**Hand-over after the site visit: ceiling sanding robot**

The customer fits out apartment blocks. Plasterers sand puttied ceilings overhead from trestles, in thick dust, and fewer people want the job each year. They want a battery-powered mobile robot that sands ceilings, and walls as well, and collects its own dust. One operator sets it going. We expect to sell 100 a year.

**The work**
- Ceilings from 2.5 to 3.2 m high, at 40 m² an hour.
- Sanding force between 15 and 50 N on ceilings and walls. Below that the putty isn't cut, above it the surface is gouged.
- Four hours' work on a charge. Recharged within four hours from a 16 A single-phase socket.
- Dust class M. It must empty itself into a bucket up to 250 mm tall, standing beside it.

**The building**
- Door openings are 900 mm wide and 2,000 mm high.
- Some corridors are only 1.1 m wide. It must still line itself up there, without a helper.
- Floors are raw screed. One wheel may stand in a 20 mm hollow, and the machine must not wobble while it sands. There are 20 mm sills and 6 degree ramps.
- The site hoist lifts the machine together with its operator. That leaves 650 kg for the machine.
- Other trades walk in unannounced. It must stop before they can be hurt, with distances to ISO 13855.

**Money**
- Build cost up to 35,000 euros each. At 100 a year the customer won't pay for expensive tooling.

Processes and suppliers are open.

# The design

## What the building decides

I plan on 550 kg, or 550 × 9.81 / 4 = 1.35 kN a wheel. The deck is 942 × 752 mm with 80 mm corners.

| Question | Chosen | Rejected | Why it loses |
|---|---|---|---|
| Lining up in a 1.1 m corridor | Four Mecanum wheels | Two driven wheels and castors | Turning sweeps a 1.14 m circle |
| Raw floor | Rear axle on a central pivot | Rigid axles; sprung wheels | A rigid frame lifts a wheel; springs let it lean as the arm swings |
| Height | Two-stage mast | One stage | Under a 2.0 m door its shoulder stops near 1.9 m, and each station covers a third less of a 3.2 m ceiling |
| Energy | Lithium iron phosphate, 7.2 kWh, 62 kg | Lead-acid | At 35 Wh/kg it weighs 206 kg and takes the machine to 694 kg |
| Arm | Own joints in three sizes | Complete bought arm | Likely to take a third or more of the 35,000 euros |
| Joint housings | Sand casting | Die casting | Three dies for 100 to 300 parts a year each |

## Four wheels that all bear

Each wheel has a 400 W servo with brake and a 50:1 gearbox, giving 57 N m rated and 150 peak. A 6 degree ramp needs 550 × 9.81 × sin 6° × 0.1015 / 4 = 14 N m a wheel. Climbing a 20 mm sill by its own torque, a wheel needs 1,350 N × 60.5 mm = 82 N m.

The rear brackets hang on a 20 mm plate that rocks ±2.5 degrees, or 27 mm across the 624 mm track. Rubber bumpers touch at about 1.5 degrees, and steel stops end the swing.

## Raising the shoulder

A ball screw lifts a frame by 620 mm. Two belts over idlers on that frame double this at the carriage, so the shoulder travels from 0.90 to 2.14 m.

- **Force:** a 20 kg frame and 55 kg of carriage, arm, head and payload need (20 + 2 × 55) × 9.81 = 1.28 kN at the screw. The drive gives 2.6 kN rated.
- **Holding:** 1.28 kN × 10 mm / 2π = 2.0 N m, a little less with the screw's friction. A 5 N m brake sits on the screw itself, so a broken drive belt can't drop the arm.
- **Belts:** they carry 55 × 9.81 = 540 N. Either belt alone is good for 1,750 N.
- **Guides:** with the arm level, about 430 N m over blocks 82.5 mm apart puts 2.6 kN on each. Size 20 blocks carry over 20 kN static.

## An arm that is strong where it works

Each joint has a frameless motor, a 100:1 strain wave gear with crossed-roller bearing, a brake, and two encoders. Its driver board sits in the joint, so little more than supply and bus wires passes through the hollow shafts.

| Joints | Needed at worst, N m | Rated / peak | Gear peak | Brake through the gear |
|---|---|---|---|---|
| J1, J2 | 340, 328 (estimates) | 280 / 400 | 433 | 400 |
| J3 | 159 (estimate) | 140 / 190 | 204 | 170 |
| J4 to J6 | up to about 50 | 50 / 65 | 70 | 60 |

The worst case is full payload with the arm level at full stretch. There J3's brake holds only 170 / 159 = 1.07 times the load, and a stopped arm could sink onto someone. The controller bars all poses above the rated torques; that leaves 170 / 140 = 1.21 plus the gear's friction, to be proved by a load test. J4's brake, at 60 / 50 = 1.2, needs the same proof. In the wrist, a level head gives 5.5 kg at about 0.30 m and 7 kg at 0.44 m, or 46 N m. The wrist's own 116 mm offset brings J4 to its full rating.

## Even pressure on ceiling and wall

An arm alone is too stiff to follow putty at 15 to 50 N, so the head floats 40 mm on three ball bushings and three springs. Together the springs give 1.63 N/mm and just carry the upright head 25 mm before the inner stop. On a ceiling the head works in the last 12 mm before the inner stop: 13 to 25 mm × 1.63 = 21 to 41 N. Facing a wall it rests at the outer stop with 13 mm of preload, and its first 12 mm give the same force. A force sensor tells the arm where it is; above 35 N the arm draws back, 9 mm before a wall's push reaches 50 N but only 3.5 mm before a ceiling puts the head on its inner stop, and how fast it does so has to be tested with hoses and cables on, as 3.5 mm × 1.63 = 5.7 N of their weight would use up that room.

The disc is 280 mm across. At a friction of 0.6 it needs 41 N × 0.6 × 97 mm = 2.4 N m, and the spindle gives 2.6. With under a tenth to spare on a guessed friction, it must be measured on putty; above 0.65 a stronger spindle is needed.

## Dust from disc to bucket

Two hoses lead from the shroud to the tower. Carrying dust at 20 m/s through two 28 mm spigots takes 89 m³/h; the blower's free flow is 180, and how much of it the hoses and a loaded cartridge leave must be calculated from their pressure losses. Air leaves through a class M cartridge, cleaned by air pulses. An auger pushes the dust out through a motorised flap. The bin floor is flat for 116 mm above the auger's motor, where a heap would stay. A ramp welded into the bin shell covers it at 60 degrees, 116 × tan 60° = 201 mm up the wall, and sheds the dust to the auger. The 38 mm rim behind the hopper still keeps a little, and needs a ramp of its own that isn't drawn yet.

## Pieces for 100 machines a year

| Pieces | Material | Process and what it asks |
|---|---|---|
| Deck, rocker, brackets, tower plates | S235 | Laser-cut, welded, powder coated; flat shapes |
| Covers, cabinet shell, bin shell and ramp | DC01, 2 mm | Laser-cut, folded; bend radii and corner reliefs |
| Wheel side plates | S355, 6 mm | Laser-cut, roller lugs folded |
| Wheel hubs | C45 | Turned, broached through |
| Column | 6063-T6 | Extruded; both rail seats milled in one setting |
| Posts, slider, carriage | 6061-T6 | Milled; flat, parallel faces |
| Joint housings, elbow | A356 | Sand-cast, bored; blended necks, bands left for machining |
| Rotor shafts | 42CrMo4 | Turned, seats ground in one holding |
| Output hubs | 7075-T6 | Turned |
| Joint caps | PA12 | Sintered, no mould |
| Head shroud | 5052-H32 | Spun |

Motors, gears, rails, screw, belts, battery, blower and sensors are bought.

## Cables and people nearby

The trunk climbs the tower and reaches the carriage through an energy chain. Its 90 mm bend suits the thickest cable, 12 mm, at 7.5 diameters. Hoses and spindle cables are strapped outside the arm, with free loops for lift and wrist.

Four scanners under the deck watch the floor. The arm's reach is limited to 1.9 m. A stop in 0.6 s adds 1.6 m/s × 0.6 s + 1.12 m = 2.08 m, so the field is 4 m. It is cut back to the walls, as taught at each station, so someone in a nearby doorway is seen too late: a gate that stays locked until the arm stands still must close it. How it is braced in a raw doorway, and how its lock reports to the safety controller, have still to be worked out. The model that follows has neither this gate nor the dust chute named under the weak spots. Both hold up its release, and so do the tests of the stopping time, of J3's and J4's brakes, of the arm's drawing back and of the safety edge.

Arm, lift and disc have no torque while the base drives. A 0.5 m field would be shorter than the 1.12 m alone, so at 0.5 m/s it reaches (1.6 + 0.5) × 0.6 + 1.12 = 2.38 m in the way of travel. Where walls are closer the base creeps at 0.1 m/s. Then, and always beside the deck, the field is only 60 mm, and the safety edge's force on a person has to be tested. It is 8 mm deep, but creeping covers up to 0.1 m/s × 0.6 s = 60 mm before the stop: a deeper edge or a quicker stop is needed.

## Building and servicing it

The tub and front wheels come first, then the deck, with the rear axle hung below it. Cabinet, bench-built mast and tower follow. The column is shimmed and tied to the tower. Battery, arm, head and sleeves go on last. The cartridge unscrews downwards and comes out through the rear hatch; the cabinet door lifts off its hinges.

## Check against the brief

| Target | Verdict |
|---|---|
| Ceilings 2.5 to 3.2 m | Met: 3.77 m straight up, and at 3.2 m about 0.9 m of reach within the rated torques; the wall heights it covers aren't shown and need a reach plot |
| 40 m²/h | To be tested |
| 15 to 50 N | Not met yet: 21 to 41 N in the 12 mm band, but 86 N if a wall pushes the head to its inner stop; if the arm draws back too slowly, regulated air must replace the springs |
| 4 h a charge | 7.2 kWh / 1.5 kW = 4.8 h at the planned mean power; to be tested |
| Recharge in 4 h, 16 A | 150 Ah / 50 A = 3 h plus taper, about 14 A; to be tested |
| Dust class M | Cartridge rated; whole machine to be tested |
| 250 mm bucket | Not met yet: the height fits, with the flap's lower edge at 298 mm, but some dust falls on the deck's rim |
| 900 × 2,000 mm door | Met: 752 mm wide, about 1.92 m high with the arm folded |
| 1.1 m corridor | Met: 942 + 2 × 60 mm of field = 1,062 mm even crosswise, and it moves sideways |
| 20 mm hollow | Travel met: 27 mm, the last part against the bumpers. Wobble isn't ruled out yet: with the arm out sideways, the weight must be shown to stay between front wheels and rear pivot |
| 20 mm sill | 35 mm clearance and enough torque; roller grip to be tested |
| 6 degree ramp | Met: 14 of 57 N m |
| 650 kg | 550 kg planned, 100 kg under; the parts' masses must be summed to confirm it |
| ISO 13855 | Not met yet at doorways, beside the driving base or while it creeps; fields of 4 m for sanding and 2.38 m ahead of the base calculated, stopping time to be tested |
| 35,000 euros | Not costed, which takes quotes and a priced parts list before release; laser-cut sheet, sand castings and three joint sizes serve it |

Weak spots still open: J1 to J3 would exceed their rating by 14 to 21 % at full stretch, so the arm can't use all its reach, and the wrist has no reserve: a lighter head or a larger J4 must give it some. The dust outlet ends 12 mm inside the deck's edge to save width, so some dust will land on the rim; a chute must carry it over into the bucket, leave the flap room to swing, and come off before the base drives, as it would stand out past the safety edge. Its slope within the 298 - 250 = 48 mm from flap to bucket, its hold on the machine, and what bars the base from driving while it is on have still to be worked out. The mast's stiffness at full height still needs testing.

design.py (build123d, millimetres) builds the pieces and their assembly, and ends with product, the parts list, where each made piece names the folder of its shop programs. Its other words: bodies: what moves as one, the first standing still; joins: how the copies of a body hold; joints: a tree, each at 0 in the pose drawn; after: joints that move first; stops: copies that meet at the end of a range; couples: gears, screws, belts and cables; rolls: how it runs on the floor; springs: their two ends; cables: drawn only; order: each copy with the way it comes from, and how far; show: about six seconds of the product at work; along: threaded on before the wire is fixed; bends: pressed aside as the other moves; yearly: how many are made in a year; spec: the ratings, loads, sizes and flows of such a product; drives: what moves each axis; tools: tool points with their payload; unit: two parts of one bought reducer or screw. Part 1 of 6:

FILE: design.py
"""Ceiling sanding robot: Mecanum base, two-stage mast, six-axis arm, floating sanding head and dust tower."""

import math
from contextlib import contextmanager
from dataclasses import dataclass
from typing import NamedTuple

from build123d import *


UP, DOWN, RIGHT, LEFT, BACK, FRONT = (0, 0, 1), (0, 0, -1), (1, 0, 0), (-1, 0, 0), (0, 1, 0), (0, -1, 0)
CUT = Mode.SUBTRACT
HERE = Location()
SIDES = (-1, 1)
SHEET = 2  # covers
GLUE_GAP = 0.04  # on the diameter of a bonded seat
SLIP = 0.04  # on the diameter of a pilot
TIGHT = 0.02  # on the diameter of a press fit
SEAT_TIGHT, HUB_TIGHT = 0.01, 0.03  # a bearing's seat; a hub that carries a motor's torque
LEAD = 0.5  # lead-in chamfer

# ---------------------------------------------------------------- screws

CAP, BUTTON, FLAT, GRUB = "Cap screw", "Button screw", "Flat screw", "Set screw"
CLEARANCE = {3: 3.4, 4: 4.5, 5: 5.5, 6: 6.6, 8: 9, 10: 11}
PITCH = {3: 0.5, 4: 0.7, 5: 0.8, 6: 1, 8: 1.25, 10: 1.5}
SUNK_HEAD = 2.24  # ISO 10642, times the thread
CLINCH_HOLE = 5.4  # for a self-clinching nut M4
# Screws without a lock nut are set with medium threadlocker, and with thread sealant where they enter the dust bin; those of doors, covers and the abrasive disc stay dry.


class Screws(NamedTuple):
    """A row of like screws. Each place lies under a head, its z pointing away from the work."""
    head: str
    d: int
    length: int
    places: list

    def at(self, *frames):
        return self._replace(places=[frame * place for frame in frames for place in self.places])


def facing(normal, points):
    return [Plane(point, z_dir=normal).location for point in points]


def grid(xs, ys, zs):
    return [(x, y, z) for x in xs for y in ys for z in zs]


def both(v):
    return -v, v


def polar(r, angle):
    return r * math.cos(math.radians(angle)), r * math.sin(math.radians(angle))


def bolt_circle(pcd, count, z, normal=UP, start=0):
    return facing(normal, [(*polar(pcd / 2, start + 360 * k / count), z) for k in range(count)])


def girdle(d, count, z):
    """Radial places round a cylinder."""
    return [Rot(0, 0, 360 * (k + 0.5) / count) * Pos(d / 2, 0, z) * Rot(0, 90, 0) for k in range(count)]


def frame(origin, z, x):
    return Plane(origin, x_dir=x, z_dir=z).location


# ---------------------------------------------------------------- features, used inside BuildPart

PLANES = {"x": (Plane.YZ, Vector(RIGHT)), "y": (Plane.XZ, Vector(BACK)), "z": (Plane.XY, Vector(UP))}


def prism(sketch, axis, start, end, mode=Mode.ADD, at=HERE):
    """Extrudes a sketch along an axis; it is drawn in the two other coordinates, in their order."""
    plane, way = PLANES[axis]
    faces = [face.moved(at * Pos(way * start) * plane.location) for face in sketch.faces()]
    extrude(faces, end - start, dir=(at * Pos(way)).position - at.position, mode=mode)


def outline(points):
    """A closed sketch through (u, v) or (u, v, corner radius)."""
    with BuildSketch() as sketch:
        Polygon(*[p[:2] for p in points], align=None)
        for u, v, radius in [p for p in points if len(p) == 3]:
            fillet(sketch.vertices().sort_by_distance((u, v, 0))[0], radius)
    return sketch.sketch


def rect(u0, u1, v0, v1, radius=0):
    corner = (radius,) if radius else ()
    return outline([(u, v, *corner) for u, v in ((u0, v0), (u1, v0), (u1, v1), (u0, v1))])


def disc(d, u=0, v=0):
    with BuildSketch() as sketch:
        with Locations((u, v)):
            Circle(d / 2)
    return sketch.sketch


def slot(travel, width, u, v, angle=0):
    with BuildSketch() as sketch:
        with Locations((u, v)):
            SlotCenterToCenter(travel, width, rotation=angle)
    return sketch.sketch


def folded(points, t=SHEET):
    """Section of a bent sheet that lies left of the line through the points; a third number is that bend's inside radius."""
    line = [Vector(p[:2]) for p in points]
    lefts = [Vector(UP).cross(b - a).normalized() for a, b in zip(line, line[1:])]
    near, far = [], []
    for point, p, before, after in zip(points, line, [lefts[0], *lefts], [*lefts, lefts[-1]]):
        q = p + (before + after) * (t / (1 + before.dot(after)))
        turn, inside = before.cross(after).Z, point[2] if len(point) == 3 else t
        radii = ((), ()) if abs(turn) < 1e-6 else ((inside + t,), (inside,)) if turn > 0 else ((inside,), (inside + t,))
        near.append((p.X, p.Y, *radii[0]))
        far.append((q.X, q.Y, *radii[1]))
    return outline(near + far[::-1])


def block(x0, x1, y0, y1, z0, z1, mode=Mode.ADD, radius=0):
    prism(rect(*sorted((x0, x1)), *sorted((y0, y1)), radius), "z", z0, z1, mode)


def turned(profile, mode=Mode.ADD, at=HERE):
    """Revolves a profile of (diameter, z) or (diameter, z, corner radius) about z."""
    sketch = outline([(p[0] / 2, *p[1:]) for p in profile])
    revolve(sketch.face().moved(at * Plane.XZ.location), Axis.Z.located(at), mode=mode)


def ring(outer, inner, z0, z1, mode=Mode.ADD, at=HERE):
    turned([(inner, z0), (outer, z0), (outer, z1), (inner, z1)], mode, at)


def drill(places, d, depth):
    with Locations(*places):
        Cylinder(d / 2, depth, align=(Align.CENTER, Align.CENTER, Align.MAX), mode=CUT)


def clear(row, depth):
    """Clearance holes for a row of screws, countersunk for flat heads."""
    if row.head == FLAT:
        with Locations(*[place * Pos(0, 0, 1) for place in row.places]):
            CounterSinkHole(CLEARANCE[row.d] / 2, SUNK_HEAD * row.d / 2 + 1, depth + 1, 90)
    else:
        drill(row.places, CLEARANCE[row.d], depth)


def tap(row):
    """Tapped holes, four pitches deeper than the screws reach."""
    drill(row.places, row.d, row.length + 4 * PITCH[row.d])


def clinch_holes(row, grip):
    """Holes for self-clinching nuts in a sheet whose far face lies grip under the heads."""
    drill(row.places, CLINCH_HOLE, grip)


def threads(row, grip, end=None):
    """The tapped holes of a bought unit, which begin at grip under the heads."""
    end = end or row.length + 4 * PITCH[row.d]
    return [{"male": False, "d": row.d, "pitch": PITCH[row.d], "from": (p * Pos(0, 0, -grip)).position, "to": (p * Pos(0, 0, -end)).position} for p in row.places]


# ---------------------------------------------------------------- standard parts

CAP_HEAD = {3: 5.5, 4: 7, 5: 8.5, 6: 10, 8: 13, 10: 16}
BUTTON_HEAD = {3: 5.7, 4: 7.6, 5: 9.5, 6: 10.5, 8: 14}
HEX_KEY = {3: 2.5, 4: 3, 5: 4, 6: 5, 8: 6, 10: 8}
BEARINGS = {6803: (17, 19.9, 26, 5), 6805: (25, 28.8, 37, 7), 6001: (12, 17.1, 28, 8), 6203: (17, 24.4, 40, 12),
            6701: (12, 13.6, 18, 4), 6702: (15, 16.6, 21, 4)}  # bore, inner ring, outside, width


def hexagon(flats):
    with BuildSketch() as sketch:
        RegularPolygon(flats / 2, 6, major_radius=False)
    return sketch.sketch


def make_screw(head, d, length):
    tip = min(0.12 * d, 0.6)
    shank = [(0, -length), (d - 2 * tip, -length), (d, tip - length)]
    top = {CAP: d, BUTTON: 0.55 * d}.get(head, 0)
    with BuildPart() as part:
        if head == CAP:
            turned([*shank, (d, 0), (CAP_HEAD[d], 0), (CAP_HEAD[d], 0.9 * top), (0.9 * CAP_HEAD[d], top), (0, top)])
        elif head == BUTTON:
            wide = BUTTON_HEAD[d]
            turned([*shank, (d, 0), (wide, 0), (wide, 0.15 * top), (0.85 * wide, 0.6 * top), (0.5 * wide, top), (0, top)])
        elif head == FLAT:
            turned([*shank, (d, d * (1 - SUNK_HEAD) / 2), (SUNK_HEAD * d, 0), (0, 0)])
        else:
            turned([*shank, (d, 0), (0, 0)])
        prism(hexagon(HEX_KEY[d] if head == CAP else 0.6 * d), "z", top - 0.45 * d, top, CUT)
    return part.part


def make_inner_ring(number):
    bore, race, _, width = BEARINGS[number]
    with BuildPart() as part:
        ring(race, bore, 0, width)
        ring(race, (race + bore) / 2, 0.3 * width, 0.7 * width, CUT)  # raceway
    return part.part


def make_outer_ring(number):
    bore, race, outside, width = BEARINGS[number]
    with BuildPart() as part:
        turned([(race + 0.2, 0.3), (outside - 4, 0.3), (outside - 4, 0), (outside, 0), (outside, width), (outside - 4, width), (outside - 4, width - 0.3), (race + 0.2, width - 0.3)])
        ring(race + 0.2, (race + bore) / 2 + 0.2, 0.32 * width, 0.68 * width)
    return part.part


def make_standoff(d, flats, length, stud):
    """Hexagon spacer with a stud below z = 0 and a tapped hole at the top."""
    with BuildPart() as part:
        prism(hexagon(flats), "z", 0, length)
        ring(d, 0, -stud, 0)
        drill([Pos(0, 0, length)], d, min(length - 2, 3 * d))
    return part.part


def standoff_threads(d, length, stud):
    return [{"male": True, "d": d, "pitch": PITCH[d], "from": (0, 0, 0), "to": (0, 0, -stud)},
            {"male": False, "d": d, "pitch": PITCH[d], "from": (0, 0, length), "to": (0, 0, length - min(length - 2, 3 * d))}]


def make_clinch_nut():
    with BuildPart() as part:
        turned([(4, -0.9), (CLINCH_HOLE, -0.9), (CLINCH_HOLE, 0), (7.9, 0), (7.9, 2), (4, 2)])
    return part.part


def make_key(shaft, width, length, z):
    """DIN 6885 A, on the +x side of its shaft from z upward."""
    with BuildPart() as part:
        prism(slot(length - width, width, 0, z + length / 2, 90), "x", (shaft - width - 1) / 2, (shaft + width - 1) / 2)
    return part.part


def make_dowel(d, length):
    with BuildPart() as part:
        turned([(0, 0), (0.8 * d, 0), (d, 0.1 * d), (d, length - 0.1 * d), (0.8 * d, length), (0, length)])
    return part.part


def make_washer(outer, inner, t):
    with BuildPart() as part:
        ring(outer, inner, 0, t)
    return part.part


# ================================================================ wheels (z along the axle, outward, from the wheel's middle)

WHEEL_R = 101.5  # 8 inch Mecanum wheel
TRACK, WHEELBASE = 624, 670
ROLLERS, ROLLER_D, ROLLER_END_D, ROLLER_SPAN, ROLLER_SLANT = 8, 38, 28, 89, 45
ROLLER_PITCH_R = WHEEL_R - ROLLER_D / 2
PLATE_Z, PLATE_T, PLATE_D = 43, 6, 136
LUG_IN, LUG_OUT, LUG_TIP, LUG_CORNER = 11, 6.8, 8, 5.5  # from the roller's bolt; all steel stays 4 inside the tread
HUB_D, HUB_PILOT, HUB_PCD, HUB_ROOM = 68, 40, 54, 32
AXLE_D, KEY_W, KEY_L, KEYWAY_R = 20, 6, 36, 12.8  # DIN 6885 key 6 x 6
KEY_Z = -42
DISC_D = 186
WHEEL_FACE = PLATE_Z + PLATE_T
HUB_INNER_SCREWS = Screws(BUTTON, 6, 16, bolt_circle(HUB_PCD, 4, -WHEEL_FACE, DOWN))
HUB_OUTER_SCREWS = Screws(BUTTON, 6, 16, bolt_circle(HUB_PCD, 4, WHEEL_FACE + SHEET))
AXLE_WASHER_T = 4
AXLE_SCREW = Screws(CAP, 8, 20, [Pos(0, 0, AXLE_WASHER_T)])
ROLLER_BOLT = Screws(CAP, 6, 110, [Pos(0, 0, ROLLER_SPAN / 2 + PLATE_T)])


def roller_places(hand):
    return [Rot(0, 0, 360 * k / ROLLERS) * Pos(ROLLER_PITCH_R, 0, 0) * Rot(-hand * ROLLER_SLANT, 0, 0) for k in range(ROLLERS)]


def make_wheel_plate(hand):
    """Side plate with a folded lug for each roller."""
    root = ROLLER_SPAN / 2 / math.sin(math.radians(ROLLER_SLANT)) - PLATE_Z
    hole = polar(ROLLER_SPAN / 2, ROLLER_SLANT)
    tip = [h + e for h, e in zip(hole, polar(LUG_TIP, -ROLLER_SLANT))]
    lug = folded([(hand * u, v) for u, v in ((0, PLATE_Z), (root, PLATE_Z), tip)][::hand], PLATE_T)
    with BuildPart() as part:
        ring(PLATE_D, HUB_PILOT + 0.3, PLATE_Z, WHEEL_FACE)
        for k, roller in enumerate(roller_places(hand)):
            turn = Rot(0, 0, 360 * k / ROLLERS)
            prism(rect(PLATE_D / 2 - 10, ROLLER_PITCH_R + LUG_OUT, *sorted((-5 * hand, (root - PLATE_T / 2) * hand))), "z", PLATE_Z, WHEEL_FACE, at=turn)
            prism(lug, "x", ROLLER_PITCH_R - LUG_IN, ROLLER_PITCH_R + LUG_OUT, at=turn)
            corner = outline([(LUG_OUT - LUG_CORNER - 1, hand * (LUG_TIP + 1)), (LUG_OUT + 1, hand * (LUG_TIP + 1)), (LUG_OUT + 1, hand * (LUG_TIP - LUG_CORNER - 1))])
            prism(corner, "z", ROLLER_SPAN / 2 - 1, ROLLER_SPAN / 2 + PLATE_T + 1, CUT, at=roller)
        clear(ROLLER_BOLT.at(*roller_places(hand)), PLATE_T)
        clear(HUB_OUTER_SCREWS, PLATE_T + SHEET)
    return part.part


def make_roller():
    half = ROLLER_SPAN / 2 - 2.5
    with BuildPart() as part:
        with BuildSketch(Plane.XZ):
            with BuildLine():
                ThreePointArc((ROLLER_END_D / 2, -half), (ROLLER_D / 2, 0), (ROLLER_END_D / 2, half))
                Polyline((ROLLER_END_D / 2, half), (6, half), (6, ROLLER_SPAN / 2), (3.1, ROLLER_SPAN / 2), (3.1, -ROLLER_SPAN / 2), (6, -ROLLER_SPAN / 2), (6, -half), (ROLLER_END_D / 2, -half))
            make_face()
        revolve(axis=Axis.Z)
    return part.part


def make_lock_nut(d):
    flats, body, height = {4: (7, 3.2, 5), 6: (10, 5.2, 7)}[d]
    with BuildPart() as part:
        prism(hexagon(flats), "z", 0, body)
        turned([(0, body), (0.94 * flats, body), (0.8 * flats, height), (0, height)])
        ring(d, 0, 0, height, CUT)
    return part.part


def make_wheel_hub():
    pilot, top = HUB_PILOT, WHEEL_FACE + SHEET
    with BuildPart() as part:
        turned([(AXLE_D + 2 * LEAD, -WHEEL_FACE), (pilot - 2 * LEAD, -WHEEL_FACE), (pilot, LEAD - WHEEL_FACE), (pilot, -PLATE_Z), (HUB_D, -PLATE_Z), (HUB_D, PLATE_Z), (pilot, PLATE_Z),
                (pilot, top - LEAD), (pilot - 2 * LEAD, top), (HUB_ROOM, top), (HUB_ROOM, 0), (AXLE_D, 0), (AXLE_D, LEAD - WHEEL_FACE)])
        block(0, KEYWAY_R, -KEY_W / 2, KEY_W / 2, -WHEEL_FACE, 0, CUT)
        tap(HUB_INNER_SCREWS)
        tap(HUB_OUTER_SCREWS)
    return part.part


def make_hub_disc():
    with BuildPart() as part:
        ring(DISC_D, HUB_PILOT + 0.5, WHEEL_FACE, WHEEL_FACE + SHEET)
        clear(HUB_OUTER_SCREWS, SHEET)
    return part.part


def make_hub_plug():
    with BuildPart() as part:
        turned([(0, 2), (HUB_PILOT - 4, 2), (HUB_PILOT, 0), (HUB_ROOM + 0.8, 0), (HUB_ROOM + 0.8, -9), (HUB_ROOM - 2, -10), (HUB_ROOM - 4, -10), (HUB_ROOM - 4, 0), (0, 0)])
    return part.part


def make_axle_key():
    return make_key(AXLE_D, KEY_W, KEY_L, KEY_Z)


# ---------------------------------------------------------------- wheel drive and bracket (the wheel's axes; x is up)

UPRIGHT_Z, BRACKET_T, BRACKET_W, HEAD_L = -68, 12, 120, 164  # the upright's inner face
GEARBOX_D, GEARBOX_L, GEARBOX_PILOT, GEARBOX_PCD = 80, 88, 60, 70  # planetary gearbox, frame 80
SERVO_W, SERVO_L = 60, 140  # 400 W servo with brake and encoder
SERVO_PLUGS = [UPRIGHT_Z - GEARBOX_L - z for z in (40, 124)]  # power and encoder
BEAM_X, BEAM_W, BEAM_H, BEAM_WALL, BEAM_YS, BEAM_R = 200, 80, 60, 8, (-440, 225), 12
DECK_TOP, DECK_T = 270, 12
BEAM_Z = DECK_TOP - DECK_T - BEAM_H
BRACKET_TOP = BEAM_Z - WHEEL_R
BEAM_MIDDLE = BEAM_X - TRACK / 2
GUSSET_T, GUSSET_Y, GUSSET_H, GUSSET_L = 8, 46, 84, 80
GUARD_R, GUARD_W, GUARD_ARC = 110, 102, 210  # a rear guard rises inside the deck's skirt
GUARD_Z = UPRIGHT_Z + BRACKET_T
GEARBOX_SCREWS = Screws(FLAT, 6, 20, bolt_circle(GEARBOX_PCD, 4, GUARD_Z, start=45))
BRACKET_SCREWS = Screws(CAP, 8, 20, facing(LEFT, grid([BRACKET_TOP - BRACKET_T], both(HEAD_L / 2 - 12), (BEAM_MIDDLE - 18, BEAM_MIDDLE + 18))))
GUARD_SCREWS = Screws(BUTTON, 5, 12, facing(UP, grid([66], both(42), [GUARD_Z + SHEET])))
WHEELS = {f"{end} {side} wheel": (frame((sx * TRACK / 2, sy * WHEELBASE / 2, WHEEL_R), (sx, 0, 0), UP), -sx * sy)
          for end, sy in (("front", -1), ("rear", 1)) for side, sx in (("left", -1), ("right", 1))}  # place and hand
WHEEL_PLACES = [place for place, _ in WHEELS.values()]


def make_wheel_servo():
    flange = UPRIGHT_Z - GEARBOX_L
    with BuildPart() as part:
        turned([(0, flange), (GEARBOX_D, flange), (GEARBOX_D, flange + 20), (GEARBOX_D - 6, flange + 22), (GEARBOX_D - 6, UPRIGHT_Z - 26), (GEARBOX_D, UPRIGHT_Z - 24), (GEARBOX_D, UPRIGHT_Z),
                (GEARBOX_PILOT - SLIP, UPRIGHT_Z), (GEARBOX_PILOT - SLIP, UPRIGHT_Z + 3), (25.06, UPRIGHT_Z + 3), (25.06, UPRIGHT_Z - 40), (0, UPRIGHT_Z - 40)])
        for start, end, width in ((0, 10, SERVO_W), (10, 72, SERVO_W - 4), (72, 108, SERVO_W), (108, SERVO_L, SERVO_W - 6)):  # flange, stator, brake, encoder
            block(*both(width / 2), *both(width / 2), flange - end, flange - start, radius=7)
        for z in SERVO_PLUGS:
            block(0, SERVO_W / 2 + 12, -10, 10, z - 11, z + 11, radius=2)
        tap(GEARBOX_SCREWS)
    return part.part


def make_wheel_shaft():
    with BuildPart() as part:
        turned([(0, UPRIGHT_Z - 39.95), (25, UPRIGHT_Z - 39.95), (25, -WHEEL_FACE), (AXLE_D - 0.02, -WHEEL_FACE), (AXLE_D - 0.02, -1.5), (AXLE_D - 1, -1), (0, -1)])
        add(make_axle_key(), mode=CUT)
        tap(AXLE_SCREW)
    return part.part


def make_bracket_upright():
    half, top = BRACKET_W / 2, BRACKET_TOP - BRACKET_T
    with BuildPart() as part:
        prism(outline([(top, half), (-half, half, 50), (-half, -half, 50), (top, -half)]), "z", UPRIGHT_Z, GUARD_Z)
        ring(GEARBOX_PILOT + 0.2, 0, UPRIGHT_Z, GUARD_Z, CUT)
        clear(GEARBOX_SCREWS, BRACKET_T)
        drill(GUARD_SCREWS.places, GUARD_SCREWS.d, BRACKET_T + SHEET)
    return part.part


def make_bracket_head():
    with BuildPart() as part:
        prism(rect(*both(HEAD_L / 2), BEAM_MIDDLE - BEAM_W / 2, GUARD_Z, 3), "x", BRACKET_TOP - BRACKET_T, BRACKET_TOP)
        clear(BRACKET_SCREWS, BRACKET_T)
    return part.part


def make_gusset():
    """Its square corner at the origin."""
    with BuildPart() as part:
        prism(outline([(0, 0), (-GUSSET_H, 0), (-GUSSET_H, -8), (-8, -GUSSET_L), (0, -GUSSET_L)]), "y", *both(GUSSET_T / 2))
        prism(outline([(-12, -12, 4), (-GUSSET_H + 22, -12, 4), (-12, -GUSSET_L + 21, 4)]), "y", *both(GUSSET_T / 2), CUT)
    return part.part


def guard_sector(inner, outer):
    with BuildSketch() as sketch:
        Circle(outer)
        Circle(inner, mode=CUT)
        Polygon((0, 0), polar(2 * outer, GUARD_ARC / 2), (-3 * outer, 0), polar(2 * outer, -GUARD_ARC / 2), align=None, mode=CUT)
    return sketch.sketch


def make_mudguard():
    with BuildPart() as part:
        prism(guard_sector(GUARD_R, GUARD_R + SHEET), "z", GUARD_Z, GUARD_Z + GUARD_W)
    return part.part


def make_mudguard_cheek():
    with BuildPart() as part:
        prism(guard_sector(GEARBOX_PCD / 2 + 12, GUARD_R), "z", GUARD_Z, GUARD_Z + SHEET)
        clear(GUARD_SCREWS, SHEET)
    return part.part


# ================================================================ chassis (origin on the floor, under the deck's middle)

DECK_L, DECK_W, DECK_R, EDGE_T = 942, 752, 80, 8  # over the rubber edge
SKIRT_T, SKIRT_Z, TRIM_Z = 4, 226, 250
TUB_X, TUB_Y, TUB_Z, TUB_WALL, TUB_FLOOR = 332, 205, 35, 10, 12
TUB_FLOOR_TOP = TUB_Z + TUB_FLOOR
DECK_SCREWS = Screws(FLAT, 8, 20, facing(UP, grid(both(BEAM_X), (-395, -140, 125, 205), [DECK_TOP])))
TUB_SIDE_SCREWS = Screws(BUTTON, 5, 12, facing(RIGHT, grid([TUB_X + SHEET], both(TUB_Y - TUB_WALL / 2), (70, 205))))
TUB_PORTS = [(x, 165) for x in both(110)]  # motor cables through the bulkheads
PORT_D, BUSH_WALL = 50, 3  # a cable port, and the wall of the soft bush in it
HALF_TURN = Rot(0, 0, 180)
TUB_VENT = frame((0, TUB_Y, 126), BACK, LEFT)  # a fan in the rear bulkhead blows along the charger's fins to a filter in the front one
TUB_VENT_W, TUB_VENT_CUT, TUB_VENT_H, TUB_FAN_L, TUB_FILTER_L = 150, 125, 8, 58, 20
TUB_VENT_SCREWS = Screws(BUTTON, 4, 16, facing(UP, grid(both(TUB_VENT_W / 2 - 6), both(TUB_VENT_W / 2 - 6), [TUB_VENT_H])))


def ears(width, length, d=4, screw=8):
    """The four screws of a cased unit, whose mounting plate is 2 thick and stands 12 out at both ends."""
    return Screws(CAP, d, screw, facing(UP, grid(both(width / 2 - 10), both(length / 2 + 6), [2])))


class Case(NamedTuple):
    """A bought electrical unit on its mounting plate, with cooling fins on top and a row of plugs at its -y end."""
    width: float
    length: float
    height: float
    fins: int = 0
    plugs: int = 0

    def plug(self, k):
        return Pos((k + 0.5) * (self.width - 8) / self.plugs - self.width / 2 + 4, 12 - self.length / 2, self.height + PLUG_H)


def cased(case):
    width, length, height, fins, plugs = case
    block(*both(width / 2), *both(length / 2 + 12), 0, 2, radius=3)
    block(*both(width / 2), *both(length / 2), 2, height, radius=2)
    for k in range(fins):
        x = (k + 0.5) * (width - 12) / fins - width / 2 + 6
        block(x - 2, x + 2, 26 - length / 2, length / 2 - 6, height - 6, height, CUT)
    for x, y, top in (case.plug(k).position for k in range(plugs)):
        block(x - 7, x + 7, y - 6, y + 6, height, top)
    clear(ears(width, length), 2)


def make_cased_unit(case):
    with BuildPart() as part:
        cased(case)
    return part.part


PLUG_H = 8
DRIVE, CHARGER, IMU = Case(84, 130, 36, 7, 5), Case(170, 280, 90, 14, 4), Case(44, 44, 22, 0, 1)
SUPPLY, BUS, FEEDBACK, MOTOR, TORQUE_OFF = range(DRIVE.plugs)
WHEEL_DRIVES = [Pos(sx * 235, sy * 100, TUB_FLOOR_TOP) * Rot(0, 0, 90 - 90 * sy) for sy in SIDES for sx in SIDES]
CHARGER_AT = Pos(-20, -10, TUB_FLOOR_TOP)
IMU_AT = Pos(125, -60, TUB_FLOOR_TOP)
FLOOR_SCANNERS = [frame((x, y, DECK_TOP - DECK_T), DOWN, inward)  # one looks along each of the four sides, under the skirt
                  for x, y, inward in ((0, -430, BACK), (-338, -236, RIGHT), (338, -236, LEFT), (62, 432, FRONT))]
FLOOR_SCANNER_W, FLOOR_SCANNER_BODY, FLOOR_SCANNER_H, FLOOR_SCANNER_FOOT = 50, 48, 74, 4
FLOOR_SCANNER_SCREWS = Screws(CAP, 4, 12, facing(UP, grid([FLOOR_SCANNER_W / 2 + 7], both(16), [FLOOR_SCANNER_FOOT])))


def make_floor_scanner():
    half = FLOOR_SCANNER_W / 2
    with BuildPart() as part:
        block(-half, half + 14, *both(half), 0, FLOOR_SCANNER_FOOT, radius=4)
        block(*both(half), *both(half), 0, FLOOR_SCANNER_BODY, radius=4)
        turned([(0, FLOOR_SCANNER_BODY), (FLOOR_SCANNER_W - 8, FLOOR_SCANNER_BODY), (FLOOR_SCANNER_W - 14, FLOOR_SCANNER_H, 3), (0, FLOOR_SCANNER_H)])
        clear(FLOOR_SCANNER_SCREWS, FLOOR_SCANNER_FOOT)
    return part.part


def make_beam():
    """Its axis along y through the origin."""
    place = Pos(BEAM_X, 0, BEAM_Z + BEAM_H / 2).inverse()
    with BuildPart() as part:
        prism(rect(*both(BEAM_W / 2), *both(BEAM_H / 2), BEAM_R), "y", *BEAM_YS)
        prism(rect(*both(BEAM_W / 2 - BEAM_WALL), *both(BEAM_H / 2 - BEAM_WALL), BEAM_R - BEAM_WALL), "y", *BEAM_YS, CUT)
        tap(DECK_SCREWS.at(place))
        tap(BRACKET_SCREWS.at(*WHEEL_PLACES[:2]).at(place))
    return part.part


def make_bulkhead():
    with BuildPart() as part:
        block(*both(TUB_X), TUB_Y - TUB_WALL, TUB_Y, TUB_FLOOR_TOP, DECK_TOP - DECK_T)
        for side in SIDES:
            block(side * (BEAM_X - BEAM_W / 2 - 0.2), side * (BEAM_X + BEAM_W / 2 + 0.2), 0, TUB_Y, BEAM_Z, DECK_TOP, CUT)
        drill(facing(BACK, [(x, TUB_Y, z) for x, z in TUB_PORTS]), PORT_D, TUB_WALL)
        prism(rect(*both(TUB_VENT_CUT / 2), *both(TUB_VENT_CUT / 2), 5), "z", -TUB_WALL, 0, CUT, at=TUB_VENT)
        tap(TUB_VENT_SCREWS.at(TUB_VENT))
        tap(TUB_SIDE_SCREWS.at(HERE, HALF_TURN))
    return part.part


def make_tub_floor():
    with BuildPart() as part:
        block(*both(TUB_X), *both(TUB_Y), TUB_Z, TUB_FLOOR_TOP, radius=2)
        for size, places in ((DRIVE, WHEEL_DRIVES), (CHARGER, [CHARGER_AT]), (IMU, [IMU_AT])):
            drill(ears(*size[:2]).at(*places).places, 4, TUB_FLOOR + 2)
    return part.part


def make_tub_side():
    with BuildPart() as part:
        prism(rect(*both(TUB_Y + 4), TUB_Z + 2, DECK_TOP - DECK_T - 4, 4), "x", TUB_X, TUB_X + SHEET)
        clear(TUB_SIDE_SCREWS, SHEET)
    return part.part


def make_tub_vent(depth):
    with BuildPart() as part:
        block(*both(TUB_VENT_W / 2), *both(TUB_VENT_W / 2), 0, TUB_VENT_H, radius=4)
        block(*both(TUB_VENT_CUT / 2 - 1), *both(TUB_VENT_CUT / 2 - 1), -depth, 0, radius=6)
        ring(TUB_VENT_CUT - 8, 0, -depth, TUB_VENT_H / 2, CUT)
        with Locations((0, 0, TUB_VENT_H)), GridLocations(0, 11, 1, 10):  # louvres
            Box(TUB_VENT_CUT - 2, 7, TUB_VENT_H + 2, mode=CUT)
        clear(TUB_VENT_SCREWS, TUB_VENT_H)
    return part.part


def deck_outline(inset):
    return rect(*both(DECK_W / 2 - inset), *both(DECK_L / 2 - inset), DECK_R - inset)


def make_deck():
    with BuildPart() as part:
        prism(deck_outline(EDGE_T), "z", DECK_TOP - DECK_T, DECK_TOP)
        prism(belt_loop(SCREW_PULLEY_D + 16, MOTOR_PULLEY_D + 16), "z", -FOOT_T - DECK_T, -FOOT_T, CUT, at=MAST)  # window for the lift's brake, belt and motor plate
        prism(motor_plate_outline(MOTOR_SLIDE + 2), "z", -DECK_T, 0, CUT, at=MAST * LIFT_MOTOR_AT)
        drill(facing(UP, [(x, y, DECK_TOP) for x, y in DECK_PORTS]), PORT_D, DECK_T)
        clear(DECK_SCREWS, DECK_T)
        clear(HANGER_SCREWS.at(*ROCKER_ENDS), DECK_T)
        clear(TOWER_SCREWS.at(TOWER), DECK_T)
        for row in (FOOT_SCREWS.at(MAST), CABINET_SCREWS.at(CABINET), BOX_FOOT_SCREWS.at(BOX), BATTERY_SCREWS.at(BATTERY_AT), DRIVE_COVER_SCREWS.at(DRIVE_COVER),
                    APRON_SCREWS.at(TOWER), FLOOR_SCANNER_SCREWS.at(*FLOOR_SCANNERS)):
            drill(row.places, row.d, 3 * DECK_T)
    return part.part


DECK_PORTS = [(-72, -38), (-272, 100), (-272, 162), (-52, 243)]  # cables to the battery, the cabinet's power and signals, and the tower
BATTERY_PORT, POWER_PORT, SIGNAL_PORT, TOWER_PORT = range(len(DECK_PORTS))


def make_cable_bush(hole, length):
    bore = hole - 2 * BUSH_WALL
    with BuildPart() as part:
        turned([(bore, 2, 1), (hole + 7, 2, 1), (hole + 7, 0), (hole + 0.8, 0), (hole + 0.8, 1 - length), (hole - 1, -length), (bore, -length, 1)])
    return part.part


def make_deck_skirt():
    x, y, radius = DECK_W / 2 - EDGE_T, DECK_L / 2 - EDGE_T, DECK_R - EDGE_T - SKIRT_T
    with BuildPart() as part:
        prism(folded([(x, 0.5), (x, y, radius), (-x, y, radius), (-x, 0.5)], SKIRT_T), "z", SKIRT_Z, DECK_TOP - DECK_T)
    return part.part


def make_deck_trim():
    with BuildPart() as part:
        prism(deck_outline(0), "z", TRIM_Z, DECK_TOP)
        fillet(part.edges().group_by(Axis.Z)[-1], 4)
        prism(deck_outline(EDGE_T), "z", TRIM_Z, DECK_TOP, CUT)
    return part.part


def make_safety_edge():
    with BuildPart() as part:
        prism(deck_outline(0), "z", SKIRT_Z, TRIM_Z - 2)
        fillet(part.edges().filter_by(Plane.XY), 5)
        prism(deck_outline(EDGE_T), "z", SKIRT_Z, TRIM_Z, CUT)
    return part.part


# ---------------------------------------------------------------- rocker (origin on its pivot): it carries the rear wheels, so that all four bear on an uneven floor

ROCKER_Z, ROCKER_SWING = 238, 2.5  # 27 up or down at one wheel; the bumpers take up the last degree before the steel stops
ROCKER = Pos(0, WHEELBASE / 2, ROCKER_Z)
ROCKER_ENDS = [ROCKER, ROCKER * HALF_TURN]
ROCKER_T = 20
ROCKER_TOP, ROCKER_HEADROOM = BEAM_Z + ROCKER_T - ROCKER_Z, DECK_TOP - DECK_T - ROCKER_Z
PIVOT_D, PIVOT_L, PIVOT_BOSS, PIVOT_PLAY = 16, 37, 16, 0.2
PIVOT_BUSH_D, PIVOT_FLANGE_D, PIVOT_FLANGE_T = 18, 24, 1  # ISO 3547 flanged bush
PIVOT_SEAT, PIVOT_SEAT_L, PIVOT_JOURNAL = PIVOT_D + HUB_TIGHT, ROCKER_T - 1, PIVOT_D - 0.03  # the pin is s6 in the lug and f7 in the bush
ROCKER_LUG_Y, ROCKER_LUG_W, HANGER_W, HANGER_T = 40, 70, 52, 16
HANGER_Y = ROCKER_LUG_Y + ROCKER_T + PIVOT_PLAY + PIVOT_FLANGE_T
HANGER_SCREWS = Screws(FLAT, 8, 25, facing(UP, grid(both(HANGER_W / 2 - 8), [HANGER_Y + HANGER_T / 2], [ROCKER_HEADROOM + DECK_T])))
BUMPER_D, BUMPER_H, BUMPER_STUD, BUMPER_STUD_L = 30, 35, 8, 16
BUMPERS = [Pos(x, 0, ROCKER_TOP) for x in both(176)]
ROCKER_STOP_XS, ROCKER_STOP_W, ROCKER_STOP_H = (210, 230), 40, 30


def make_rocker():
    low, scanner = ROCKER_TOP - ROCKER_T, (ROCKER.inverse() * FLOOR_SCANNERS[-1]).position
    with BuildPart() as part:
        block(*both(BEAM_X + BEAM_W / 2), *both(HEAD_L / 2), low, ROCKER_TOP, radius=6)
        block(*(scanner.X + x for x in both(FLOOR_SCANNER_W / 2 + 5)), scanner.Y - FLOOR_SCANNER_W / 2 - 3, HEAD_L, low, ROCKER_TOP, CUT, radius=5)
        for screw in TOWER_SCREWS.at(ROCKER.inverse() * TOWER).places[1::2]:  # the way to the tower's rear screws
            drill([Pos(screw.position.X, screw.position.Y, ROCKER_TOP)], ROCKER_T, ROCKER_T)
        drill(BRACKET_SCREWS.at(*WHEEL_PLACES[2:]).at(ROCKER.inverse()).places, BRACKET_SCREWS.d, BRACKET_T + ROCKER_T)
        drill(BUMPERS, BUMPER_STUD, ROCKER_T)
    return part.part


def make_rocker_lug():
    half, y = ROCKER_LUG_W / 2, ROCKER_LUG_Y
    with BuildPart() as part:
        prism(outline([(-half, ROCKER_TOP), (half, ROCKER_TOP), (PIVOT_BOSS, PIVOT_BOSS, 10), (-PIVOT_BOSS, PIVOT_BOSS, 10)]), "y", y, y + ROCKER_T)
        drill(facing(FRONT, [(0, y, 0)]), PIVOT_D, ROCKER_T)
    return part.part


def make_rocker_stop():
    with BuildPart() as part:
        prism(rect(*both(ROCKER_STOP_W / 2), ROCKER_TOP, ROCKER_TOP + ROCKER_STOP_H), "x", *ROCKER_STOP_XS)
    return part.part


def make_rocker_hanger():
    half = HANGER_W / 2
    with BuildPart() as part:
        prism(outline([(-half, -PIVOT_BOSS, 12), (half, -PIVOT_BOSS, 12), (half, ROCKER_HEADROOM), (-half, ROCKER_HEADROOM)]), "y", HANGER_Y, HANGER_Y + HANGER_T)
        drill(facing(FRONT, [(0, HANGER_Y, 0)]), PIVOT_BUSH_D, HANGER_T)
        tap(HANGER_SCREWS)
    return part.part


def make_pivot_pin(journal=PIVOT_JOURNAL):
    """Pressed into the lug until its end at z = 0 is flush; the journal runs in the bush."""
    with BuildPart() as part:
        turned([(0, 0), (PIVOT_SEAT - 2 * LEAD, 0), (PIVOT_SEAT, 2 * LEAD), (PIVOT_SEAT, PIVOT_L - 2 * LEAD), (PIVOT_SEAT - 2 * LEAD, PIVOT_L), (0, PIVOT_L)])
        ring(PIVOT_BUSH_D, journal, PIVOT_SEAT_L, PIVOT_L, CUT)
    return part.part


def make_pivot_bush():
    with BuildPart() as part:
        ring(PIVOT_BUSH_D + HUB_TIGHT, PIVOT_D + SLIP, 0, HANGER_T)
        ring(PIVOT_FLANGE_D, PIVOT_D + SLIP, -PIVOT_FLANGE_T, 0)
    return part.part


def make_rocker_bumper():
    with BuildPart() as part:
        ring(BUMPER_D, 0, 0, BUMPER_H)
        ring(BUMPER_STUD, 0, -BUMPER_STUD_L, 0)
    return part.part


# ================================================================ fixed column (origin on the ball screw's axis, on top of the foot)

FOOT_T, FOOT_XS, FOOT_FRONT = 15, (-112, 212), -134
MAST = Pos(0, 139, DECK_TOP + FOOT_T)
COLUMN_W, COLUMN_L, COLUMN_BACK, COLUMN_FRONT, COLUMN_WEB, COLUMN_WALL = 140, 1445, 31, -23, 6, 5
LEDGE_X, LEDGE_Y, LEDGE_MIDDLE, RAIL_SHOULDER = 33, 5, 18, 2  # each rail lies on a milled seat, against a shoulder cut in the same setting
COLUMN_CAP_T, FLOATING_SEAT = 15, BEARINGS[6203][2] + 0.02
FLOATING_Z = COLUMN_L + (COLUMN_CAP_T - BEARINGS[6203][3]) / 2  # in the middle of a bore without a shoulder
RAIL_X, RAIL_W, RAIL_H, RAIL_PITCH, RAIL_FOOT = 43, 20, 17.5, 60, 9  # HGR20 rail
BLOCK_W, BLOCK_L, BLOCK_H, BLOCK_GAP, BLOCK_HOLES = 44, 77.5, 30, 4.6, (32, 36)  # HGH20CA block
LIFT_DOWN, LIFT_UP = 370, 250  # the frame's travel; the carriage makes twice that, and its buffers keep the shoulder 120 over the pendant (ISO 13854)
STAGE_Z = 820  # the frame's lower end
SLIDER_W, SLIDER_L, SLIDER_T = 220, 240, 12
COLUMN_RAIL_Z, COLUMN_RAIL_L = STAGE_Z - LIFT_DOWN, SLIDER_L + LIFT_DOWN + LIFT_UP
BUFFER_L, BUFFER_H = 15, 24
SCREW_D, SCREW_LEAD, JOURNAL_D, PULLEY_SEAT_D = 25, 10, 17, 14
NUT_D, NUT_L, NUT_FLANGE, NUT_FLATS, NUT_FLANGE_T, NUT_PCD = 40, 60, 62, 48, 12, 51  # DIN 69051 nut
SUPPORT_W, SUPPORT_H, SUPPORT_D, SUPPORT_RACE, SUPPORT_PILOT = 64, 14, 42, 27, 18  # its pilot goes through the foot and centres the brake
BELT_CENTRES, BELT_HEADING = 148.8, -30  # for a belt of 480
LIFT_MOTOR_XY = polar(BELT_CENTRES, BELT_HEADING)
LIFT_MOTOR_W, LIFT_MOTOR_L, LIFT_MOTOR_PILOT, LIFT_MOTOR_PCD, LIFT_SHAFT_D, LIFT_SHAFT_L = 80, 180, 70, 90, 19, 40  # 750 W servo
SCREW_PULLEY_D, MOTOR_PULLEY_D, BELT_W, BELT_T = 76.4, 38.2, 15, 3  # HTD 5M, 48 and 24 teeth
CHEEK_T, CHEEK_H, SHIM_T = 8, 445, 1  # the shims are picked to suit the welded cheeks
CHEEK_X = COLUMN_W / 2 + SHIM_T
STRIP_W, STRIP_T, STRIP_Y, STRIP_Z = 36, 6, -45, 305
BRIDGE_W, BRIDGE_T, BRIDGE_Z = 104, 20, 325
CLAMP_W, CLAMP_L, CLAMP_T, ANCHOR_T, ANCHOR_ZS = 76, 50, 8, 5, (1150, 1205)  # a clamp for each end of the belts
LIFT_BELT_W, LIFT_BELT_T, LIFT_BELT_X = 25, 2.7, 14.5  # two AT5 belts side by side, either of which holds the arm alone
TOOTH_PITCH, TOOTH_W, TOOTH_H, TOOTH_FLANK = 5, 2.5, 1.2, 25  # AT5: pitch, width at the tip, height, and the angle of each flank
MOTOR_PLATE_T, MOTOR_SLIDE, PLATE_WASHER_T = 10, 3, 1.6  # the motor's plate hangs under the foot, and slides this far each way to fit the belt and to tension it
MOTOR_PLATE_PLAN = [(-43, -43), (70, -43), (70, -14), (40, 69), (-43, 69)]
MOTOR_AXIS = Pos(*LIFT_MOTOR_XY, 0)
LIFT_MOTOR_AT = MOTOR_AXIS * Pos(0, 0, -FOOT_T)
BELT_Z = 2 - FOOT_T - LIFT_SHAFT_L
PULLEY_ZS, PULLEY_HUB, PULLEY_WASHER_T = (BELT_Z - 2, BELT_Z + BELT_W + 2), 10, 2
SCREW_END_Z, MOTOR_END_Z = PULLEY_ZS[0] - PULLEY_HUB, PULLEY_ZS[0]
SCREW_KEY, MOTOR_KEY = (PULLEY_SEAT_D, 5, 36, SCREW_END_Z + 4), (LIFT_SHAFT_D, 6, 22, MOTOR_END_Z + 4)
SCREW_BRAKE_D, SCREW_BRAKE_L, SCREW_BRAKE_PCD, SCREW_BRAKE_WELL = 84, 17, 74, 5  # on the screw itself, so that the arm does not hang on the drive belt
SCREW_BRAKE_Z, JOURNAL_END_Z, BRAKE_HUB_D, BRAKE_DISC_D, BRAKE_DISC_ZS = -FOOT_T - SCREW_BRAKE_L, -23, 30, 60, (-29, -26)
TOOTH_SENSOR, TOOTH_SENSOR_R, TOOTH_SENSOR_GAP, TOOTH_SENSOR_FOOT = (16, 20, 38), 53, 1, 3  # between the belt's runs, it counts the teeth of the screw's pulley
TOOTH_SENSOR_AT = Rot(0, 0, BELT_HEADING) * frame((TOOTH_SENSOR_R, 0, -FOOT_T), DOWN, RIGHT)
TIE_Z, TIE_H, TIE_T = 1139, 28, 8  # the column is tied back to the tower, just over its filter deck
RAIL_AXES = Rot(90, 0, 0)  # a rail's length upright, its top to the front
LIMIT_SWITCH = (34, 30, 40)
SWITCH_Y, SWITCH_HEAD, SWITCH_GAP, SWITCH_LEAD = 12, 18, 5, 12  # its head faces the slider's back, and trips this far before the buffers
VANE_X, VANE_W, VANE_DROP, VANE_LAP = CHEEK_X + CHEEK_T + LIMIT_SWITCH[2] / 2, 18, 50, 36  # the lower one sees a vane under the slider

FOOT_SCREWS = Screws(CAP, 10, 25, facing(UP, [(x, y, 0) for x, y in ((-96, -115), (-96, 10), (0, -115), (96, 10), (158, 10), (50, -115))]))
COLUMN_FOOT_SCREWS = Screws(FLAT, 6, 35, facing(DOWN, grid((-60, -43, 43, 60), [LEDGE_MIDDLE], [-FOOT_T])))
COLUMN_CAP_SCREWS = Screws(FLAT, 6, 30, facing(UP, grid((-60, -43, 43, 60), [LEDGE_MIDDLE], [COLUMN_L + COLUMN_CAP_T])))
CHEEK_SCREWS = Screws(CAP, 8, 25, [p for side in SIDES for p in facing((side, 0, 0), grid([side * (CHEEK_X + CHEEK_T)], [LEDGE_MIDDLE], (60, 200, 345)))])
SUPPORT_SCREWS = Screws(CAP, 5, 25, facing(UP, grid(both(25), both(17), [SUPPORT_H])))
LIFT_MOTOR_SCREWS = Screws(CAP, 6, 16, bolt_circle(LIFT_MOTOR_PCD, 4, 8, start=45))
MOTOR_PLATE_SCREWS = Screws(CAP, 8, 25, facing(UP, [(x, y, PLATE_WASHER_T) for x, y in ((59, -28), (26, 57), (-26, 57))]))
SCREW_BRAKE_SCREWS = Screws(CAP, 4, 20, bolt_circle(SCREW_BRAKE_PCD, 3, SCREW_BRAKE_Z + SCREW_BRAKE_WELL, DOWN, 30))
TOOTH_SENSOR_SCREWS = Screws(CAP, 4, 10, facing(UP, grid([0], both(TOOTH_SENSOR[1] / 2 + 6), [TOOTH_SENSOR_FOOT])))
PULLEY_SCREW = Screws(CAP, 5, 12, facing(DOWN, [(0, 0, -PULLEY_WASHER_T)]))
BRIDGE_SCREWS = Screws(CAP, 6, 55, facing(FRONT, grid(both(44), [STRIP_Y + STRIP_T], [BRIDGE_Z + BRIDGE_T / 2])))
STRIP_SCREWS = Screws(FLAT, 5, 16, facing(FRONT, grid(both(9), [STRIP_Y], (BRIDGE_Z + BRIDGE_T / 2, COLUMN_L + COLUMN_CAP_T / 2))))
ANCHOR_SCREWS = Screws(FLAT, 5, 10, facing(FRONT, grid([0], [STRIP_Y - ANCHOR_T], [z + step for z in ANCHOR_ZS for step in both(14)])))
ANCHOR_CLAMPS = [Pos(0, STRIP_Y - ANCHOR_T - LIFT_BELT_T, z) * RAIL_AXES for z in ANCHOR_ZS]
CLAMP_SCREWS = Screws(CAP, 5, 16, facing(UP, grid(both(CLAMP_W / 2 - 6), both(CLAMP_L / 2 - 10), [CLAMP_T])))
BLOCK_SCREWS = Screws(CAP, 5, 18, facing(UP, grid(both(BLOCK_HOLES[0] / 2), both(BLOCK_HOLES[1] / 2), [BLOCK_H + SLIDER_T])))
BUFFER_SCREW = Screws(CAP, 5, 25, [Pos(0, 0, BUFFER_H - 7)])
SWITCH_SCREWS = Screws(CAP, 4, 12, facing(UP, grid([0], both(LIMIT_SWITCH[1] / 2 + 6), [4])))
LIMIT_SWITCHES = [frame((COLUMN_W / 2 + lift, SWITCH_Y, z), RIGHT, BACK) for lift, z in ((SHIM_T + CHEEK_T, COLUMN_RAIL_Z - VANE_DROP + SWITCH_LEAD), (0, COLUMN_RAIL_Z + COLUMN_RAIL_L - SWITCH_LEAD))]
COLUMN_RAILS = [Pos(x, LEDGE_Y, COLUMN_RAIL_Z) * RAIL_AXES for x in both(RAIL_X)]
SCREW_PULLEY_GRUB = Screws(GRUB, 5, 8, facing(BACK, [(0, PULLEY_SEAT_D / 2 + 8, PULLEY_ZS[0] - PULLEY_HUB / 2)]))

MOTOR_PULLEY_GRUB = Screws(GRUB, 5, 6, facing(BACK, [(0, LIFT_SHAFT_D / 2 + 6, PULLEY_ZS[1] + PULLEY_HUB / 2)]))


def rail_screws(length):
    count = int((length - RAIL_W) // RAIL_PITCH) + 1
    return Screws(CAP, 5, 16, [Pos(0, length / 2 + (k - (count - 1) / 2) * RAIL_PITCH, RAIL_FOOT) for k in range(count)])


def buffer_places(rails, length):
    return [rail * Pos(0, y, 0) for y in (-BUFFER_L / 2, length + BUFFER_L / 2) for rail in rails]


def rail_section(play=0.0):
    half = [(RAIL_W / 2, 0), (RAIL_W / 2, 5), (RAIL_W / 2 - 2.5, 7.5), (RAIL_W / 2 - 2.5, 10.5), (RAIL_W / 2, 13), (RAIL_W / 2, RAIL_H - 1.5), (RAIL_W / 2 - 1.5, RAIL_H + play)]
    return outline([(x + play, z) for x, z in half] + [(-x - play, z) for x, z in half[::-1]])


def make_rail(length):
    row = rail_screws(length)
    with BuildPart() as part:
        prism(rail_section(), "y", 0, length)
        drill([place * Pos(0, 0, RAIL_H - RAIL_FOOT) for place in row.places], 9.5, RAIL_H - RAIL_FOOT)
        drill(row.places, 6, RAIL_FOOT)
    return part.part


def make_guide_block():
    with BuildPart() as part:
        block(*both(BLOCK_W / 2), *both(BLOCK_L / 2 - 13), BLOCK_GAP, BLOCK_H)
        block(*both(BLOCK_W / 2 - 0.5), *both(BLOCK_L / 2), BLOCK_GAP, BLOCK_H - 0.5)
        prism(rail_section(0.04), "y", *both(BLOCK_L / 2), CUT)
        tap(BLOCK_SCREWS)
    return part.part


def make_buffer():
    with BuildPart() as part:
        block(*both(RAIL_W / 2), *both(BUFFER_L / 2), 0, BUFFER_H, radius=2)
        drill([Pos(0, 0, BUFFER_H)], 9.5, 7)
        clear(BUFFER_SCREW, BUFFER_H)
    return part.part


def column_section():
    """As extruded."""
    x, inner, ledge = COLUMN_W / 2, COLUMN_W / 2 - COLUMN_WALL, LEDGE_Y - RAIL_SHOULDER
    half = [(x, COLUMN_BACK), (x, COLUMN_FRONT), (inner + 1, COLUMN_FRONT), (inner + 1, ledge - 3), (inner - 2, ledge), (LEDGE_X, ledge), (LEDGE_X, COLUMN_BACK - COLUMN_WEB)]
    return half + [(-u, v) for u, v in half[::-1]]


def make_column():
    with BuildPart() as part:
        prism(outline(column_section()), "z", 0, COLUMN_L)
        block(*both(RAIL_X + RAIL_W / 2), 0, LEDGE_Y, 0, COLUMN_L, CUT)
        for row in (rail_screws(COLUMN_RAIL_L).at(*COLUMN_RAILS), BUFFER_SCREW.at(*buffer_places(COLUMN_RAILS, COLUMN_RAIL_L)), COLUMN_FOOT_SCREWS, COLUMN_CAP_SCREWS,
                    CHEEK_SCREWS, BRIDGE_SCREWS, TIE_SCREWS, SWITCH_SCREWS.at(LIMIT_SWITCHES[1])):
            tap(row)
    return part.part


def make_mast_foot():
    half = LIFT_MOTOR_W / 2 + 1
    with BuildPart() as part:
        block(*FOOT_XS, FOOT_FRONT, COLUMN_BACK, -FOOT_T, 0, radius=6)
        drill([HERE], SUPPORT_D, FOOT_T)
        prism(rect(*both(half + MOTOR_SLIDE), *both(half), 6), "z", -FOOT_T, 0, CUT, at=MOTOR_AXIS)
        for x, y, _ in (screw.position for screw in MOTOR_PLATE_SCREWS.places):
            prism(slot(2 * MOTOR_SLIDE, CLEARANCE[MOTOR_PLATE_SCREWS.d], x, y), "z", -FOOT_T, 0, CUT, at=MOTOR_AXIS)
        clear(FOOT_SCREWS, FOOT_T)
        clear(COLUMN_FOOT_SCREWS, FOOT_T)
        for row in (SUPPORT_SCREWS, SCREW_BRAKE_SCREWS, TOOTH_SENSOR_SCREWS.at(TOOTH_SENSOR_AT)):
            drill(row.places, row.d, 2 * FOOT_T)
    return part.part


def motor_plate_outline(margin=0):
    with BuildSketch() as sketch:
        add(outline([(*corner, 5) for corner in MOTOR_PLATE_PLAN]))
        if margin:
            offset(amount=margin)
    return sketch.sketch


def make_motor_plate():
    """Origin on the motor's flange."""
    with BuildPart() as part:
        prism(motor_plate_outline(), "z", -MOTOR_PLATE_T, 0)
        drill([HERE], LIFT_MOTOR_PILOT + 0.3, MOTOR_PLATE_T)
        tap(MOTOR_PLATE_SCREWS.at(Pos(0, 0, FOOT_T)))
        tap(LIFT_MOTOR_SCREWS)
    return part.part


def make_cheek_shim():
    with BuildPart() as part:
        prism(rect(LEDGE_Y, COLUMN_BACK, 40, 365, 2), "x", COLUMN_W / 2, CHEEK_X)
        clear(CHEEK_SCREWS, CHEEK_T + SHIM_T)
    return part.part


def make_mast_cheek():
    x = CHEEK_X
    with BuildPart() as part:
        prism(outline([(-100, 0), (COLUMN_BACK, 0), (COLUMN_BACK, CHEEK_H), (COLUMN_FRONT + 3, CHEEK_H, 5), (COLUMN_FRONT + 3, 280, 40), (-100, 20)]), "x", x, x + CHEEK_T)
        clear(CHEEK_SCREWS, CHEEK_T)
        drill(SWITCH_SCREWS.at(LIMIT_SWITCHES[0]).places, SWITCH_SCREWS.d, CHEEK_T + 4)
    return part.part


def make_column_cap():
    """Holds the top of the strip, and the screw's floating bearing, which slides in its bore as the column warms."""
    x, nose, top = COLUMN_W / 2, STRIP_Y + STRIP_T, COLUMN_L + COLUMN_CAP_T
    half = [(x, COLUMN_BACK, 2), (x, COLUMN_FRONT, 2), (30, COLUMN_FRONT, 8), (STRIP_W / 2, nose)]
    with BuildPart() as part:
        prism(outline(half + [(-p[0], *p[1:]) for p in half[::-1]]), "z", COLUMN_L, top)
        drill([Pos(0, 0, top)], FLOATING_SEAT, COLUMN_CAP_T)
        clear(COLUMN_CAP_SCREWS, COLUMN_CAP_T)
        tap(STRIP_SCREWS)
    return part.part


def make_strip_bridge():
    with BuildPart() as part:
        block(*both(BRIDGE_W / 2), STRIP_Y + STRIP_T, LEDGE_Y, BRIDGE_Z, BRIDGE_Z + BRIDGE_T, radius=2)
        block(*both(LEDGE_X + 3), -SCREW_D / 2 - 8, LEDGE_Y + 20, BRIDGE_Z, BRIDGE_Z + BRIDGE_T, CUT, radius=8)
        clear(BRIDGE_SCREWS, LEDGE_Y - STRIP_Y)
        tap(STRIP_SCREWS)
    return part.part


def make_column_strip():
    """Covers the screw and holds the lifting belt's rear run."""
    top, half = COLUMN_L + COLUMN_CAP_T, STRIP_W / 2
    with BuildPart() as part:
        prism(outline([(-half, STRIP_Z, half - 1), (half, STRIP_Z, half - 1), (half, top), (-half, top)]), "y", STRIP_Y, STRIP_Y + STRIP_T)
        clear(STRIP_SCREWS, STRIP_T)
        tap(ANCHOR_SCREWS)
    return part.part


def make_belt_anchor():
    with BuildPart() as part:
        prism(rect(*both(CLAMP_W / 2), ANCHOR_ZS[0] - CLAMP_L / 2, ANCHOR_ZS[1] + CLAMP_L / 2, 3), "y", STRIP_Y - ANCHOR_T, STRIP_Y)
        clear(ANCHOR_SCREWS, ANCHOR_T)
        tap(CLAMP_SCREWS.at(*ANCHOR_CLAMPS))
    return part.part


GROOVE_YS = [(k + 0.5) * TOOTH_PITCH - CLAMP_L / 2 for k in range(CLAMP_L // TOOTH_PITCH)]
GROOVE_MOUTH = TOOTH_W + 2 * TOOTH_H * math.tan(math.radians(TOOTH_FLANK))


def make_belt_clamp(tapped=False):
    """Its grooves take ten teeth of each belt."""
    with BuildPart() as part:
        block(*both(CLAMP_W / 2), *both(CLAMP_L / 2), 0, CLAMP_T, radius=3)
        for y in GROOVE_YS:
            prism(outline([(y - GROOVE_MOUTH / 2, 0), (y + GROOVE_MOUTH / 2, 0), (y + TOOTH_W / 2, TOOTH_H), (y - TOOTH_W / 2, TOOTH_H)]), "x", *both(CLAMP_W / 2), CUT)
        drill(CLAMP_SCREWS.places, CLAMP_SCREWS.d if tapped else CLEARANCE[CLAMP_SCREWS.d], CLAMP_T)
    return part.part


def flat_on_shaft(d, z0, z1):
    block(d / 2 - 1, d, *both(d / 2), z0, z1, CUT)


def flatted_bore(d, z0, z1):
    with BuildSketch() as bore:
        Circle(d / 2)
        with Locations((d - 0.98, 0)):
            Rectangle(d, d, mode=CUT)
    prism(bore.sketch, "z", z0, z1, CUT)


def make_ball_screw():
    top, seat = FLOATING_Z + BEARINGS[6203][3], JOURNAL_D + SEAT_TIGHT
    with BuildPart() as part:
        turned([(0, SCREW_END_Z + LEAD), (PULLEY_SEAT_D - 0.02, SCREW_END_Z + LEAD), (PULLEY_SEAT_D - 0.02, JOURNAL_END_Z), (seat, JOURNAL_END_Z), (seat, SUPPORT_H), (SCREW_D, SUPPORT_H),
                (SCREW_D, COLUMN_L - 5), (JOURNAL_D + 5, COLUMN_L - 5), (JOURNAL_D + 5, FLOATING_Z), (seat, FLOATING_Z), (seat, top - LEAD), (seat - 2 * LEAD, top), (0, top)])
        add(make_key(*SCREW_KEY), mode=CUT)
        tap(PULLEY_SCREW.at(Pos(0, 0, SCREW_END_Z)))
    return part.part


def make_screw_support():
    with BuildPart() as part:
        block(*both(SUPPORT_W / 2), *both(NUT_FLATS / 2), 0, SUPPORT_H, radius=4)
        ring(SUPPORT_D - 0.02, 0, -SUPPORT_PILOT, 0)
        ring(SUPPORT_RACE + 0.1, 0, -SUPPORT_PILOT, SUPPORT_H, CUT)
        ring(SUPPORT_RACE + 5.1, 0, -4.05, 4.05, CUT)
        clear(SUPPORT_SCREWS, SUPPORT_H)
    return part.part


def make_screw_support_race():
    """The inner rings of the paired angular-contact bearings, with their lock nut."""
    with BuildPart() as part:
        ring(SUPPORT_RACE, JOURNAL_D, -FOOT_T - 6, SUPPORT_H)
        ring(SUPPORT_RACE + 5, JOURNAL_D, -4, 4)
    return part.part


def make_screw_brake():
    with BuildPart() as part:
        ring(SCREW_BRAKE_D, SUPPORT_D + SLIP, SCREW_BRAKE_Z, -FOOT_T)
        ring(BRAKE_DISC_D + 2, 0, BRAKE_DISC_ZS[0] - 0.2, BRAKE_DISC_ZS[1] + 0.2, CUT)
        drill([place * Pos(0, 0, SCREW_BRAKE_WELL) for place in SCREW_BRAKE_SCREWS.places], CAP_HEAD[SCREW_BRAKE_SCREWS.d] + 0.5, SCREW_BRAKE_WELL)
        clear(SCREW_BRAKE_SCREWS, SCREW_BRAKE_L)
    return part.part
